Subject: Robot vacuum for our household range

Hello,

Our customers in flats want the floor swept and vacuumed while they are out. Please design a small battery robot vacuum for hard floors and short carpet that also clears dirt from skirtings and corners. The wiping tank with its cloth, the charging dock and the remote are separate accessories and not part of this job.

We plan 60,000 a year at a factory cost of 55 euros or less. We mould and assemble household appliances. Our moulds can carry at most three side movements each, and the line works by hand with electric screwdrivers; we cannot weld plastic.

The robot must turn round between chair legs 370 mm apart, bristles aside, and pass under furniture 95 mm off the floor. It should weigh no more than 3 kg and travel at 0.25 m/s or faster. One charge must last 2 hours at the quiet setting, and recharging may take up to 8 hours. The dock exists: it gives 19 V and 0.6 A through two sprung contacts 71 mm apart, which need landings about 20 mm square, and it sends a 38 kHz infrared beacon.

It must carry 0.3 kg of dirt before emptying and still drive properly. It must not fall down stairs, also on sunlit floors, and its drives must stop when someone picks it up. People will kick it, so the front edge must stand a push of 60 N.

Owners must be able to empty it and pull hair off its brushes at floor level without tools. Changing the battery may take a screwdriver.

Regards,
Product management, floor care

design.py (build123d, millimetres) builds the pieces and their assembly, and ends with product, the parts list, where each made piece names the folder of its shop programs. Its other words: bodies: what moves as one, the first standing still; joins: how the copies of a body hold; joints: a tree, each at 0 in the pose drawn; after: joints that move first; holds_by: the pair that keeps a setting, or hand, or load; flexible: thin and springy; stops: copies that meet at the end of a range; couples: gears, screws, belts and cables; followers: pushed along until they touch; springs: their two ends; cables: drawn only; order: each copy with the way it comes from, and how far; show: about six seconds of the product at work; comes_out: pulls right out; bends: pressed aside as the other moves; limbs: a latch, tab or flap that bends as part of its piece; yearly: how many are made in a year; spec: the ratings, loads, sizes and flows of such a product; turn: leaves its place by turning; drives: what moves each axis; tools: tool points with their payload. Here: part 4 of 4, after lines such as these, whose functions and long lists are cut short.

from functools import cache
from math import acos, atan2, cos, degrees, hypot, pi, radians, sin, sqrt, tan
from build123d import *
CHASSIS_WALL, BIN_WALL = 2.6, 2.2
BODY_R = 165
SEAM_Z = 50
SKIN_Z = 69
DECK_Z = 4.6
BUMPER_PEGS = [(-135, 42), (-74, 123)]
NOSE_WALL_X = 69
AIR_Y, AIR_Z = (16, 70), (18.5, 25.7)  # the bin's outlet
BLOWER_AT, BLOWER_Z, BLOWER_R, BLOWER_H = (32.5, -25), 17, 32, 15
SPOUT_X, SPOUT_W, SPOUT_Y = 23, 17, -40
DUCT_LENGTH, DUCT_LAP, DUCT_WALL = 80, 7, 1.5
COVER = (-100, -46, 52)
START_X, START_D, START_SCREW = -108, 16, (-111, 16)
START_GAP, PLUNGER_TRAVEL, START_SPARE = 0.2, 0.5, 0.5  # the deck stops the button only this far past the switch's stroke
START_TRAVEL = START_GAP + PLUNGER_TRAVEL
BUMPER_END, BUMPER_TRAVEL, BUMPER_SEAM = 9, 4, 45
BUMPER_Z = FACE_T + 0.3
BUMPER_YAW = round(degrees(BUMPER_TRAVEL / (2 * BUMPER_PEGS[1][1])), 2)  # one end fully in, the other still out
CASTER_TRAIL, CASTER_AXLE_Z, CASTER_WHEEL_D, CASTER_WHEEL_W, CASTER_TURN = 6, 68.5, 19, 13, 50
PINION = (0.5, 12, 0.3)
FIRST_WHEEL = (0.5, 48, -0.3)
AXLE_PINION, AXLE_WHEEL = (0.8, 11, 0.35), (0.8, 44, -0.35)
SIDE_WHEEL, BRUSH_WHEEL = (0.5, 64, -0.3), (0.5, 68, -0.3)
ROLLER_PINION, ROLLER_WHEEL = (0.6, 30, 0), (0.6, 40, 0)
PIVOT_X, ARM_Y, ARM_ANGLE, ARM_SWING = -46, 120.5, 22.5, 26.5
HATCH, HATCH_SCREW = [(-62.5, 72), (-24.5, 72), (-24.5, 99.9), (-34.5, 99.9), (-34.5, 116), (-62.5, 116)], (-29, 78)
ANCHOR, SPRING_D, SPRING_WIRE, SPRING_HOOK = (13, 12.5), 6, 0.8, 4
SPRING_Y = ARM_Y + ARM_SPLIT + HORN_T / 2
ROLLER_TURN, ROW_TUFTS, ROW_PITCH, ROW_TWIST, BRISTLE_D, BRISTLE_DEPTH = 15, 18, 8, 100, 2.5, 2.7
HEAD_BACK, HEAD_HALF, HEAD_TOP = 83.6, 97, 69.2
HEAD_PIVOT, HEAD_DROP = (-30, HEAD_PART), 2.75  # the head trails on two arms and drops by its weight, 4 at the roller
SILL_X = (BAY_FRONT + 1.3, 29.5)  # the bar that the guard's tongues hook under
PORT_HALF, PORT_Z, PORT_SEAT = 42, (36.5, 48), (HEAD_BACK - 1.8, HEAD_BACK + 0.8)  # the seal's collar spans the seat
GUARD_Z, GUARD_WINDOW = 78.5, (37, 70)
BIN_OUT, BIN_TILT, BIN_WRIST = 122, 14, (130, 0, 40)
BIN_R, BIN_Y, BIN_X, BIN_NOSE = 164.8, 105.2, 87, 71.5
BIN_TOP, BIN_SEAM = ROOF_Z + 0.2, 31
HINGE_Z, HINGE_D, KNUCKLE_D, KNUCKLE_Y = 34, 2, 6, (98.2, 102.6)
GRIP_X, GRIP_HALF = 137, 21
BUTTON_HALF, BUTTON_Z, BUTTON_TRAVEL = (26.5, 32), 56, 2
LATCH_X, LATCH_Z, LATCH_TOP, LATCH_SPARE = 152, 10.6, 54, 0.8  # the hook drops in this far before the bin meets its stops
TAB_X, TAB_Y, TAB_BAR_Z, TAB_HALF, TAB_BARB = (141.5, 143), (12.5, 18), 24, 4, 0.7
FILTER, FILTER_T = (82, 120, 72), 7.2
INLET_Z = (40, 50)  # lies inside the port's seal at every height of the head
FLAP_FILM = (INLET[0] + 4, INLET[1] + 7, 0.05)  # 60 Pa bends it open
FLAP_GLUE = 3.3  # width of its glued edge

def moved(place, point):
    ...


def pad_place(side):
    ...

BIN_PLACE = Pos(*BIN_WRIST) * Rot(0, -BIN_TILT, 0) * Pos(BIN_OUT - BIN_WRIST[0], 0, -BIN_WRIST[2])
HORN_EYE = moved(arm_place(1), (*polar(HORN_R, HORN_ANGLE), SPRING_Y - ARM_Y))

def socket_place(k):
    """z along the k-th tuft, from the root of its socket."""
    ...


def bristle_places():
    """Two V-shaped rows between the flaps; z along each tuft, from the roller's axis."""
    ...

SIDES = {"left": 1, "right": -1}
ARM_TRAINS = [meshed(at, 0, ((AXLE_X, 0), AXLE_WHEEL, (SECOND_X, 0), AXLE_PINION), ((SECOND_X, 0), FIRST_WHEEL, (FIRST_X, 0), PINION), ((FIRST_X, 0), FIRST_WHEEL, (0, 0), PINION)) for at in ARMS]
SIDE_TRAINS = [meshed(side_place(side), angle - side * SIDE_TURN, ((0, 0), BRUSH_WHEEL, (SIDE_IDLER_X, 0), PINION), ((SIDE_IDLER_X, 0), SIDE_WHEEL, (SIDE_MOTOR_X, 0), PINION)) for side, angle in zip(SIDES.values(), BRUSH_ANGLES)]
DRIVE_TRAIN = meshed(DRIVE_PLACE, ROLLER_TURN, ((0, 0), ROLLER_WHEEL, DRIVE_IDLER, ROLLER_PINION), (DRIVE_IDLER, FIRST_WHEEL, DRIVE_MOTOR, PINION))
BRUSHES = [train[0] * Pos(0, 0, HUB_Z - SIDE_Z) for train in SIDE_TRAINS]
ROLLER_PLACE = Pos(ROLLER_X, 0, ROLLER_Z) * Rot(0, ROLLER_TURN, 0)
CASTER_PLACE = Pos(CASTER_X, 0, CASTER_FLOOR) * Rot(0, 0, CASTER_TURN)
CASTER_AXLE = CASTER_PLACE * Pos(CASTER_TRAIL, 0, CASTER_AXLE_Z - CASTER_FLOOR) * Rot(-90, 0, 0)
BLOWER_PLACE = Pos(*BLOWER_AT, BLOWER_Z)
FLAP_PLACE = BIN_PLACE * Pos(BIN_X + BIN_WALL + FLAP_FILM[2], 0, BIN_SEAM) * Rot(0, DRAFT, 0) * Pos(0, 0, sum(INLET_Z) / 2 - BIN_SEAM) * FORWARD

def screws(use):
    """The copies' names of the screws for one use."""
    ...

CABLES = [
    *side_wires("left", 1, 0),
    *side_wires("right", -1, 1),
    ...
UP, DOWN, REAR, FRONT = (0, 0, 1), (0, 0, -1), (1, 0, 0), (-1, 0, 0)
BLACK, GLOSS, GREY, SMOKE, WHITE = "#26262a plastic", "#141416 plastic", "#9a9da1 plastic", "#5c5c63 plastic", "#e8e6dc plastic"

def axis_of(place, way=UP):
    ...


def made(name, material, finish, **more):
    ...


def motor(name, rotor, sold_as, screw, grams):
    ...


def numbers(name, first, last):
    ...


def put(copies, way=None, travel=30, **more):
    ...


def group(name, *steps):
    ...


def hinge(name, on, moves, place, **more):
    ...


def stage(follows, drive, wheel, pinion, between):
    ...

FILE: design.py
def one_side(name, side, k):
    """Bodies, joins, joints, gearing and building steps of the wheel module and side brush on one side."""
    big, arm, out, inward = name.capitalize(), f"{name} arm", (0, side, 0), (0, -side, 0)
    case, cover, hood = f"{big} arm case-1", f"{big} arm cover-1", f"{big} hood-1"
    pins, bushes, tufts = numbers("Gear pin", 2 * k - 1, 2 * k), numbers("Bush", 2 * k - 1, 2 * k), numbers("Side tuft", 3 * k - 2, 3 * k)
    train, side_train, retracted = ARM_TRAINS[k - 1], SIDE_TRAINS[k - 1], {arm: ARM_SWING}
    return {
        "bodies": {
            arm: [case, cover, f"Wheel motor-{k}", *pins, *bushes, *screws(f"{name} case"), *screws(f"{name} motor")],
            f"{name} wheel": [f"Axle-{k}", f"Axle gear-{k}", f"Wheel hub-{k}", f"Tyre-{k}"],
            f"{name} second gear": [f"Second gear-{k}"],
            f"{name} first gear": [f"First gear-{k}"],
            f"{name} wheel rotor": [f"Wheel rotor-{k}", f"Pinion-{k}"],
            f"{name} brush": [f"Brush gear-{k}", f"Brush hub-{k}", *tufts],
            f"{name} idler": [f"Side idler-{k}"],
            f"{name} brush rotor": [f"Side rotor-{k}", f"Pinion-{k + 2}"],
        },
        "joins": [
            *([part, case, "press"] for part in (*pins, *bushes)),
            *([tuft, f"Brush hub-{k}", "glue"] for tuft in tufts),
            [f"Brush hub-{k}", f"Brush gear-{k}", "snap"],  # pulls off by hand
            [f"Pinion-{k}", f"Wheel rotor-{k}", "press"], [f"Pinion-{k + 2}", f"Side rotor-{k}", "press"],  # with an anvil under the shaft's tail
            [f"Axle gear-{k}", f"Axle-{k}", "press"], [f"Wheel hub-{k}", f"Axle-{k}", "press"], [f"Tyre-{k}", f"Wheel hub-{k}", "overmould"],
            [f"Idler pin-{k}", f"Side case-{k}", "press"],
            [f"Hinge pin-{k}", "Bin lid-1", "press"],
            [f"Charging pad-{k}", "Chassis-1", "snap"],  # driven in: the slots' ends give, and close behind the barbs
        ],
        "joints": [
            {"name": arm, "type": "hinge", "on": "frame", "moves": arm, "at": (PIVOT_X, side * ARM_Y, SEAM_Z), "axis": (0, 1, 0), "range": [0, ARM_SWING]},
            *(hinge(f"{name} {part}", arm, f"{name} {part}", at) for part, at in zip(("wheel", "second gear", "first gear", "wheel rotor"), train)),
            hinge(f"{name} brush", "frame", f"{name} brush", side_train[0], after=retracted),  # the bristles would flick a dropped wheel
            *(hinge(f"{name} {part}", "frame", f"{name} {part}", at) for part, at in zip(("idler", "brush rotor"), side_train[1:])),
        ],
        "stops": [{"joint": arm, "at": end, "between": [case, hood]} for end in (0, ARM_SWING)],
        "couples": [
            stage(f"{name} second gear", f"{name} wheel", AXLE_WHEEL, AXLE_PINION, [f"Second gear-{k}", f"Axle gear-{k}"]),
            stage(f"{name} first gear", f"{name} second gear", FIRST_WHEEL, PINION, [f"First gear-{k}", f"Second gear-{k}"]),
            stage(f"{name} wheel rotor", f"{name} first gear", FIRST_WHEEL, PINION, [f"Pinion-{k}", f"First gear-{k}"]),
            stage(f"{name} idler", f"{name} brush", BRUSH_WHEEL, PINION, [f"Side idler-{k}", f"Brush gear-{k}"]),
            stage(f"{name} brush rotor", f"{name} idler", SIDE_WHEEL, PINION, [f"Pinion-{k + 2}", f"Side idler-{k}"]),
        ],
        "drives": [
            {"joint": f"{name} wheel", "by": [f"Wheel motor-{k}", f"Wheel rotor-{k}"], "rated": 0.12, "peak": 0.5, "speed": 475},
            {"joint": f"{name} brush", "by": [f"Side motor-{k}", f"Side rotor-{k}"], "rated": 0.025, "peak": 0.1, "speed": 950},
        ],
        "springs": [{"copy": f"Wheel spring-{k}", "from": [arm, (HORN_EYE[0], side * SPRING_Y, HORN_EYE[2])], "to": ["frame", (ANCHOR[0], side * SPRING_Y, ANCHOR[1])]}],
        "bends": [[f"Switch lever-{k}", case]],
        "order": [
            group(f"{name} axle", put(f"Axle gear-{k}"), put(f"Axle-{k}", out, 40)),
            group(f"{name} wheel", put(f"Wheel hub-{k}"), put(f"Tyre-{k}", out)),  # moulded on, not pushed on
            group(
                f"{name} arm", put(case), put(bushes[0], inward, 10), put(bushes[1], out, 10), put(pins, out, 20),
                put([f"Wheel motor-{k}", f"Wheel rotor-{k}"], inward, 40), put(screws(f"{name} motor"), out, 15), put(f"Pinion-{k}", out, 20),
                put(f"First gear-{k}", out, 20), put(f"Second gear-{k}", out, 20), put(f"@{name} axle", out, 40),
                put(f"@{name} wheel", inward, 50), put(cover, out, 20), put(screws(f"{name} case"), out, 20),  # the wheel is pressed on with an anvil under the axle's head
            ),
            group(f"{name} module", put(hood), put([f"Drop switch-{k}", f"Switch lever-{k}"], UP, 45), put(screws(f"{name} switch"), UP, 45), put(f"Wheel spring-{k}", UP, 45), put(f"@{name} arm", UP, 40)),
            group(
                f"{name} side drive", put(f"Side case-{k}"), put(f"Idler pin-{k}", UP, 15), put([f"Side motor-{k}", f"Side rotor-{k}"], DOWN, 15),
                put(screws(f"{name} side motor"), UP, 15), put(f"Pinion-{k + 2}", UP, 15), put(f"Side idler-{k}", UP, 15), put(f"Brush gear-{k}", UP, 15), put(f"Side lid-{k}", UP, 15),
            ),
            group(f"{name} brush", put(f"Brush hub-{k}"), *(put(tuft, axis_of(BRUSHES[k - 1] * socket_place(n)), 12) for n, tuft in enumerate(tufts))),
        ],
    }


LEFT, RIGHT = one_side("left", 1, 1), one_side("right", -1, 2)
BOTH = lambda key: LEFT[key] + RIGHT[key]
BIN_UP, BIN_DOWN, BIN_FRONT, BIN_REAR = [axis_of(BIN_PLACE, way) for way in (UP, DOWN, FRONT, REAR)]
ROLLER_TUFTS = numbers("Roller tuft", 1, 2 * ROW_TUFTS)
TAB_BEND, FLAP_OPEN, HEAD_ON_FLOOR = 3.5, 40, 2
ON_THE_FLOOR = {"left arm": ARM_SWING, "right arm": ARM_SWING}

product = {
    "name": "Robot vacuum",
    "yearly": 60000,
    "pieces": {
        name: piece
        for entry in [
            *(made(name, "ABS", BLACK) for name in ("Chassis", "Top shell", "Bay roof", "Battery cover", "Left hatch", "Right hatch", "Bumper", "Bumper strip", "Left hood", "Right hood", "Wheel hub", "Brush hub", "Brush housing", "Roller core", "Caster fork", "Cliff holder", "Sensor holder")),
            *(made(name, "ABS", GLOSS) for name in ("Faceplate", "Left arm case", "Right arm case", "Left arm cover", "Right arm cover")),
            *(made(name, "PA6", "#33468c plastic") for name in ("Side case", "Side lid")),
            *(made(name, "PA6", BLACK) for name in ("Drive case", "Drive lid")),
            *(made(name, "ABS", GREY) for name in ("Guard", "Bin button")),
            *(made(name, "PC", SMOKE) for name in ("Bin tub", "Bin lid")),
            *(made(name, "acetal (POM)", WHITE) for name in ("First gear", "Axle gear", "Brush gear", "Roller gear")),
            *(made(name, "PA6", WHITE) for name in ("Second gear", "Side idler", "Roller idler")),
            *(made(name, "acetal (POM)", GREY) for name in ("Roller cap", "Bin hook", "Pivot cap")),
            made("Caster wheel", "acetal (POM)", "#3a3a3e plastic"),
            made("Start button", "PC", "clear"),
            made("Cliff lens", "PC", "#1c1216 plastic"),
            made("Bumper window", "PC", "#1b191d plastic"),
            made("Tyre", "TPE", "#38383b rubber"),
            made("Exhaust duct", "TPE", "black rubber"),
            made("Roller flap", "rubber", "black rubber"),
            made("Scraper", "TPE", "#85888c rubber"),
            *(made(name, "foam", "black foam") for name in ("Blower seal", "Lid gasket", "Battery pad")),
            *(made(name, "rubber NBR", "black rubber", flexible=True) for name in ("Inlet gasket", "Outlet gasket")),
            made("Counterweight", "mild steel S235", "zinc steel"),
            made("Felt washer", "felt", "black felt"),
            made("Inlet flap", "PET", "clear", flexible=True),
            made("Pinion", "brass C360", "brass"),
            made("Charging pad", "brass C260", "nickel"),
            made("Bumper spring", "stainless spring steel 301", "stainless steel", flexible=True),
            *(made(name, "cold-heading steel C10C", "zinc steel") for name in ("Axle", "Caster stem")),
            *(made(name, "spring steel", "steel") for name in ("Wheel spring", "Button spring")),
            *(made(name, "FR4", "green") for name in ("Main board", "Button board", "Obstacle board", "Nose board", "Cliff board")),
            motor("Wheel motor", "Wheel rotor", "DC motor 370, 12 V 3 W, 5100 rpm, with Hall encoder", 3, (59, 1)),
            motor("Roller motor", "Roller rotor", "DC motor 370, 12 V 7 W, 6000 rpm", 3, (55, 1)),
            motor("Side motor", "Side rotor", "DC motor 310, 12 V 1 W, 4800 rpm", 2, (28, 0.7)),
            {name: {"bought": "brushless blower motor 14.4 V 15 W, 14000 rpm, with volute, impeller and driver", "material": "PBT", "finish": WHITE, "grams": grams} for name, grams in (("Blower", 100), ("Impeller", 20))},
            {name: {"bought": "lever microswitch 20 x 6.4 x 10, 30 V 1 A", **more} for name, more in (("Drop switch", {"material": "PBT", "finish": BLACK, "grams": 2}), ("Switch lever", {"material": "stainless spring steel 301", "finish": "stainless steel", "flexible": True}))},
            {
                "Battery": {"bought": "lithium-ion battery pack 14.4 V 3000 mAh, 4 x 18650, with protection board and thermistor", "finish": "#1f7fd6 plastic", "grams": 202},
                "Filter": {"bought": "pleated HEPA filter 145 x 38 x 7 in a soft frame, with pre-screen", "material": "TPE", "finish": "white plastic", "grams": 12},
                "Main switch": {"bought": "SWITCH rocker", "finish": GLOSS},
                **{name: {"bought": "tactile switch 6 x 6 x 5, 1.6 N, 0.5 travel", "material": "PBT", "finish": BLACK} for name in ("Start switch", "Start plunger")},
                "Bumper sensor": {"bought": "slotted optical switch 3.3 V, 3 mm slot, with ear", "material": "PC", "finish": BLACK, "grams": 1},
                "Side tuft": {"bought": "nylon bristle bundle 3.1 x 72", "material": "PA6", "finish": "#3c3c40 plastic"},
                "Roller tuft": {"bought": "nylon bristle tuft 2.5 x 13 with its anchor wire", "material": "PA6", "finish": "#5a5a58 plastic"},
                "Bush": {"bought": "sintered bronze bush 5 x 8 x 5", "material": "sintered bronze", "finish": "bronze"},
                "Gear pin": {"bought": "ISO2338 2x18"}, "Idler pin": {"bought": "ISO2338 2x12"}, "Caster pin": {"bought": "ISO2338 3x22"}, "Caster ring": {"bought": "ORING 3x0.7"},
                # knurled where they sit in the plastic; drawn smooth
                **{name: {"bought": f"pin {size}, knurled at one end", "material": "stainless steel 304", "finish": "stainless steel"} for name, size in (("Hinge pin", "2 x 6"), ("Roller pin", "5 x 12"))},
                "Long screw": {"bought": "TAPPING 2.9x9.5"}, "Weight screw": {"bought": "TAPPING 2.9x25"}, "Switch screw": {"bought": "TAPPING 2.2x13"}, "Small screw": {"bought": "TAPPING 2.2x6.5", "finish": "blackened steel"},
                "Motor screw": {"bought": "ISO7045 M3x5"}, "Side motor screw": {"bought": "ISO7045 M2x4"},  # both with a locking patch
            },
        ]
        for name, piece in entry.items()
    },
    "bodies": {
        "frame": ["Chassis-1"],
        **LEFT["bodies"],
        **RIGHT["bodies"],
        "head": ["Brush housing-1", "Inlet gasket-1", "Guard-1", "Scraper-1", "Roller cap-1", "Roller pin-1", "Drive case-1", "Drive lid-1", "Idler pin-3", "Roller motor-1", *screws("roller drive"), *screws("drive lid"), *screws("roller motor")],
        "roller": ["Roller core-1", "Roller gear-1", "Roller flap-1", "Roller flap-2", "Bush-5", *ROLLER_TUFTS],
        "roller idler": ["Roller idler-1"],
        "roller rotor": ["Roller rotor-1", "Pinion-5"],
        "impeller": ["Impeller-1"],
        "start button": ["Start button-1"],
        "start plunger": ["Start plunger-1"],
        "caster": ["Caster fork-1", "Caster stem-1", "Caster ring-1", "Caster pin-1"],
        "caster wheel": ["Caster wheel-1"],
        "bumper": ["Bumper-1", "Bumper window-1", "Bumper strip-1", *screws("strip")],
        "bin": ["Bin tub-1", "Lid gasket-1", "Inlet flap-1"],
        "bin lid": ["Bin lid-1", "Filter-1", "Outlet gasket-1", "Hinge pin-1", "Hinge pin-2"],
        "bin button": ["Bin button-1", "Bin hook-1", *screws("hook")],
    },
    "joins": [
        *BOTH("joins"),
        *([tuft, "Roller core-1", "press"] for tuft in ROLLER_TUFTS),  # each is stapled: its anchor wire bites into the hole's wall
        ["Roller flap-1", "Roller core-1", "snap"], ["Roller flap-2", "Roller core-1", "snap"], ["Bush-5", "Roller core-1", "press"],
        *([f"Cliff holder-{k}", "Chassis-1", "glue"] for k in (1, 2, 3)),
        *([f"Cliff lens-{n}", f"Cliff holder-{k}", "glue"] for k in (1, 2, 3) for n in (2 * k - 1, 2 * k)),
        *([f"Cliff board-{k}", f"Cliff holder-{k}", "glue"] for k in (1, 2, 3)),
        ["Pinion-5", "Roller rotor-1", "press"], ["Idler pin-3", "Drive case-1", "press"], ["Roller pin-1", "Roller cap-1", "press"],
        ["Scraper-1", "Guard-1", "snap"], ["Guard-1", "Brush housing-1", "snap"],
        ["Caster stem-1", "Caster fork-1", "press"], ["Caster pin-1", "Caster fork-1", "snap"], ["Caster ring-1", "Caster stem-1", "snap"],
        ["Main switch-1", "Chassis-1", "snap"], ["Start switch-1", "Button board-1", "solder"], ["Exhaust duct-1", "Blower-1", "press"],
        ["Bumper window-1", "Bumper-1", "glue"], ["Blower seal-1", "Bay roof-1", "glue"], ["Battery pad-1", "Battery cover-1", "glue"],
        ["Filter-1", "Bin lid-1", "press"], ["Lid gasket-1", "Bin tub-1", "glue"], ["Inlet gasket-1", "Brush housing-1", "glue"], ["Outlet gasket-1", "Bin lid-1", "glue"],
        ["Inlet flap-1", "Bin tub-1", "glue"],  # along one edge only
    ],
    "joints": [
        *BOTH("joints"),
        {"name": "head", "type": "hinge", "on": "frame", "moves": "head", "at": (HEAD_PIVOT[0], 0, HEAD_PIVOT[1]), "axis": (0, -1, 0), "range": [0, HEAD_DROP]},
        *(hinge(name, "head", name, at) for name, at in zip(("roller", "roller idler", "roller rotor"), DRIVE_TRAIN)),
        hinge("blower", "frame", "impeller", BLOWER_PLACE),
        hinge("caster", "frame", "caster", CASTER_PLACE),
        hinge("caster wheel", "caster", "caster wheel", CASTER_AXLE),
        *({"name": name, "type": "slide", "on": "frame", "moves": name, "at": (START_X, 0, DECK_Z), "axis": UP, "range": [0, travel]} for name, travel in (("start button", START_TRAVEL), ("start plunger", PLUNGER_TRAVEL))),
        # a slanting hit is half the slide and the whole turn
        {"name": "bumper", "type": "turn-slide", "on": "frame", "moves": "bumper", "at": (BUMPER_PEGS[1][0], 0, BUMPER_Z), "axis": REAR, "about": UP, "range": {"slide": [0, BUMPER_TRAVEL], "turn": [-BUMPER_YAW, BUMPER_YAW]}, "after": {"bumper.slide": BUMPER_TRAVEL / 2}},
        {"name": "bin", "type": "turn-slide", "on": "frame", "moves": "bin", "at": BIN_WRIST, "axis": REAR, "about": (0, 1, 0), "range": {"slide": [-BIN_OUT, 0], "turn": [0, BIN_TILT]}, "comes_out": True, "holds_by": "hand", "after": {"bin.turn": BIN_TILT, "bin button": BUTTON_TRAVEL}},
        {"name": "bin button", "type": "slide", "on": "bin", "moves": "bin button", "at": moved(BIN_PLACE, (LATCH_X, 0, BIN_SEAM)), "axis": BIN_DOWN, "range": [0, BUTTON_TRAVEL]},
        # the bin is lifted clear of the floor to be emptied, not the robot
        hinge("bin lid", "bin", "bin lid", BIN_PLACE * Pos(BIN_NOSE, 0, HINGE_Z) * Rot(-90, 0, 0), range=[0, 80], lifted=True, holds_by=["Bin lid-1", "Bin tub-1"], after={"lid catch": TAB_BEND}),
    ],
    "limbs": [
        {"name": "flap", "of": "Inlet flap-1", "box": [(-FLAP_FILM[0], -FLAP_FILM[1], -1), (FLAP_FILM[0], FLAP_FILM[1] / 2 - FLAP_GLUE, 1)], "at": moved(FLAP_PLACE, (0, FLAP_FILM[1] / 2 - FLAP_GLUE, 0)), "axis": (0, 1, 0), "range": [0, FLAP_OPEN]},
        {"name": "lid catch", "of": "Bin lid-1", "box": [(TAB_X[0] - 1, -TAB_Y[1] - 0.5, BIN_TOP + BIN_WALL + 0.2), (TAB_X[1] + 2, TAB_Y[1] + 0.5, 39)], "at": moved(BIN_PLACE, (sum(TAB_X) / 2, 0, BIN_TOP + BIN_WALL + 0.2)), "axis": (0, -1, 0), "range": [0, TAB_BEND]},
    ],
    "stops": [
        *BOTH("stops"),
        {"joint": "head", "at": 0, "between": ["Brush housing-1", "Bay roof-1"]},
        {"joint": "head", "at": HEAD_DROP, "between": ["Brush housing-1", "Chassis-1"]},
        *({"joint": "bumper.slide", "at": end, "between": ["Bumper-1", "Faceplate-1"]} for end in (0, BUMPER_TRAVEL)),
        {"joint": "start button", "at": 0, "between": ["Start button-1", "Faceplate-1"]},
        {"joint": "start button", "at": START_TRAVEL, "between": ["Start button-1", "Start plunger-1"]},
        {"joint": "bin button", "at": 0, "between": ["Bin hook-1", "Bin tub-1"]},
        {"joint": "bin button", "at": BUTTON_TRAVEL, "between": ["Bin button-1", "Bin tub-1"]},
        {"joint": "bin lid", "at": 0, "between": ["Bin lid-1", "Bin tub-1"]},
    ],
    "followers": [{"joint": "start plunger", "between": ["Start plunger-1", "Start button-1"], "toward": -1}],
    "couples": [
        *BOTH("couples"),
        stage("roller idler", "roller", ROLLER_WHEEL, ROLLER_PINION, ["Roller idler-1", "Roller gear-1"]),
        stage("roller rotor", "roller idler", FIRST_WHEEL, PINION, ["Pinion-5", "Roller idler-1"]),
    ],
    "drives": [
        *BOTH("drives"),
        {"joint": "roller", "by": ["Roller motor-1", "Roller rotor-1"], "rated": 0.03, "peak": 0.12, "speed": 6750},
        {"joint": "blower", "by": ["Blower-1", "Impeller-1"], "rated": 0.005, "peak": 0.01, "speed": 84000},
    ],
    "tools": [{"on": "Bin tub-1", "at": moved(BIN_PLACE, (GRIP_X - 25, 0, SEAM_Z)), "payload_kg": 0.3}],
    "springs": [*BOTH("springs"), {"copy": "Button spring-1", "from": ["bin", moved(BIN_PLACE, (LATCH_X, 0, BIN_SEAM + BIN_WALL))], "to": ["bin button", moved(BIN_PLACE, (LATCH_X, 0, LATCH_TOP))]}],
    "bends": [*BOTH("bends"), ["Bumper spring-1", "Bumper-1"], ["Inlet gasket-1", "Bin tub-1"], ["Outlet gasket-1", "Bay roof-1"]],
    "cables": CABLES,
    "order": [
        *BOTH("order"),
        group("caster wheel", put("Caster wheel-1"), put("Caster pin-1", axis_of(CASTER_AXLE), 25)),
        group("caster", put("Caster fork-1"), put("Caster stem-1", DOWN, 12), put("Caster ring-1", DOWN, 5), put("@caster wheel", UP, 20)),
        *(group(f"cliff sensor {k}", put(f"Cliff holder-{k}"), put(numbers("Cliff lens", 2 * k - 1, 2 * k), DOWN, 12), put(f"Cliff board-{k}", DOWN, 10)) for k in (1, 2, 3)),
        group(
            "roller drive", put("Drive case-1"), put("Idler pin-3", (0, 1, 0), 15), put(["Roller motor-1", "Roller rotor-1"], (0, -1, 0), 15),
            *(put(copies, (0, 1, 0), 25) for copies in (screws("roller motor"), "Pinion-5", "Roller idler-1", "Roller gear-1", "Drive lid-1", screws("drive lid"))),
        ),
        group("head", put("Brush housing-1"), put("@roller drive", (0, 1, 0), 50), put(screws("roller drive"), (0, 1, 0), 15), put("Inlet gasket-1", REAR, 8)),
        group("roller cap", put("Roller cap-1"), put("Roller pin-1", (0, 1, 0), 10)),
        group(
            "roller", put("Roller core-1"), put("Bush-5", (0, -1, 0), 8),
            *(put(tuft, axis_of(ROLLER_PLACE * at), 8) for tuft, at in zip(ROLLER_TUFTS, bristle_places())),
            put("Roller flap-1", axis_of(ROLLER_PLACE), 10), put("Roller flap-2", axis_of(ROLLER_PLACE, DOWN), 10), put("@roller cap", (0, -1, 0), 8),
        ),
        group("guard", put("Guard-1"), put("Scraper-1", DOWN, 25)),
        group("battery cover", put("Battery cover-1"), put("Battery pad-1", DOWN, 5)),
        group("button board", put("Button board-1"), put(["Start switch-1", "Start plunger-1"], DOWN, 5)),
        group("blower", put(["Blower-1", "Impeller-1"]), put("Exhaust duct-1", (0, -1, 0), 12)),
        group("bumper", put("Bumper-1"), put("Bumper window-1", FRONT, 170)),
        group(
            "top", put("Top shell-1"), put("@bumper", DOWN, 50), put("Start button-1", DOWN, 12), put("Faceplate-1", DOWN, 15), put(screws("faceplate"), UP, 45),
            *(put(copies, UP, 50) for copies in ("Bumper spring-1", screws("leaf"), numbers("Bumper sensor", 1, 2), screws("optos"), "@button board", screws("button board"), [*numbers("Obstacle board", 1, 4), "Nose board-1"], numbers("Sensor holder", 1, 5), screws("eyes"), "Bay roof-1", screws("roof"), "Blower seal-1", "@blower", screws("blower"))),
        ),
        group("bin lid", put("Bin lid-1"), put("Filter-1", BIN_UP, 15), put("Outlet gasket-1", BIN_FRONT, 10)),
        group(
            "bin", put("Bin tub-1"), put("Inlet flap-1", path=[tuple(3 * v for v in BIN_REAR), tuple(30 * v for v in BIN_DOWN)]),
            put("Lid gasket-1", BIN_DOWN, 10), put("Bin hook-1", BIN_DOWN, 45), put("Button spring-1", BIN_UP, 40), put("Bin button-1", BIN_UP, 20), put(screws("hook"), BIN_DOWN, 55),
            put("@bin lid", BIN_DOWN, 30), put("Hinge pin-1", (0, 1, 0), 10), put("Hinge pin-2", (0, -1, 0), 10),
        ),
        put("Chassis-1"),
        put(numbers("Charging pad", 1, 2), axis_of(pad_place(1)), 15), put("Main switch-1", UP, 35),
        *(put(f"@cliff sensor {k}", DOWN, 40) for k in (1, 2, 3)),
        put("@left module", DOWN, 85), put("@right module", DOWN, 85), put(screws("hoods"), DOWN, 55),
        put("@left side drive", DOWN, 50), put("@right side drive", DOWN, 50), put(screws("side drives"), DOWN, 55),
        put("Counterweight-1", DOWN, 25), put(screws("weight"), DOWN, 30),
        put("@head", DOWN, 75), put(numbers("Pivot cap", 1, 2), DOWN, 35), put(screws("pivot caps"), DOWN, 35), put("Main board-1", DOWN, 25), put(screws("main board"), DOWN, 25),
        put("@top", DOWN, 55), put(screws("shell"), UP, 35), put("Bumper strip-1", UP, 85), put(screws("strip"), UP, 55),
        *(put(f"{name.capitalize()} hatch-1", path=[(0, -2.7 * side, 0.8), (0, 0, 45)], turn={"at": (PIVOT_X, side * (HATCH[-1][1] - 0.2), SKIN_Z), "axis": (-side, 0, 0), "angle": 15}) for name, side in SIDES.items()),
        put(screws("hatches"), UP, 40), put("@caster", UP, 45),
        put("Battery-1", UP, 45), put("@battery cover", (1, 0, 1), 30, turn={"at": (COVER[0], 0, SKIN_Z - 1), "axis": (0, -1, 0), "angle": 35}), put(screws("battery cover"), UP, 15),
        put("@roller", path=[(0, -5.5, 0), (0, 0, 45)]),
        put("@guard", (1, 0, 6), 40, turn={"at": (SILL_X[1], 0, HEAD_TOP), "axis": (0, -1, 0), "angle": 45}),
        put(numbers("Felt washer", 1, 2), UP, 20), put("@left brush", UP, 45), put("@right brush", UP, 45),
        put("@bin", REAR, 30),
    ],
    "show": [
        {"move": {"bin.turn": BIN_TILT, "bin button": BUTTON_TRAVEL}, "seconds": 0.6},
        {"move": {"bin.slide": -BIN_OUT, "head": HEAD_ON_FLOOR, **ON_THE_FLOOR}, "seconds": 1.2},
        {"move": {"bin button": 0, "start button": START_TRAVEL}, "seconds": 0.2},
        {"move": {"start button": 0, "caster": -CASTER_TURN, "flap": FLAP_OPEN}, "seconds": 0.3},
        {"move": {"left wheel": 720, "right wheel": -720, "caster wheel": 2650, "left brush": 1080, "right brush": -1080, "roller": 1800, "blower": -3600}, "seconds": 2.2, "steady": True},
        {"move": {"bumper.slide": BUMPER_TRAVEL / 2, "bumper.turn": BUMPER_YAW, "head": 0}, "seconds": 0.3},
        {"move": {"bumper.slide": BUMPER_TRAVEL, "bumper.turn": 0, "head": HEAD_DROP}, "seconds": 0.3},
        {"move": {"bumper.slide": 0, "head": HEAD_ON_FLOOR, "left wheel": 360, "right wheel": -1080, "caster": -CASTER_TURN - 90, "left brush": 1800, "right brush": -1800, "roller": 3240, "blower": -6480}, "seconds": 1.5},
    ],
    "spec": {
        "grams": 2490, "volts": 14.4, "watts": 19, "run_hours": 2,  # 19 W is the mean at low suction
        "loads": [{"on": "Bumper-1", "newtons": 60, "way": REAR, "at": (-BODY_R, 0, BUMPER_SEAM)}, {"joint": "left wheel", "newton_metres": 0.5}],
        "flows": [  # with the bin seated these three are one passage: roller to port, inlet to filter, outlet to exhaust
            {"of": "air", "in": (GUARD_WINDOW[0] + 2, 0, GUARD_Z - 1), "out": (HEAD_BACK, 0, sum(PORT_Z) / 2)},
            {"of": "air", "in": moved(BIN_PLACE, (BIN_X + 0.5, 0, sum(INLET_Z) / 2)), "out": moved(BIN_PLACE, (sum(FILTER[:2]) / 2, 0, BIN_SEAM + 1)), "open": {"flap": FLAP_OPEN}, "shut": {"flap": 0}},
            {"of": "air", "in": (NOSE_WALL_X - 1, sum(AIR_Y) / 2, sum(AIR_Z) / 2), "out": moved(BLOWER_PLACE, (SPOUT_X, SPOUT_Y + DUCT_LAP - DUCT_LENGTH + 2, BLOWER_H / 2))},
        ],
    },
}
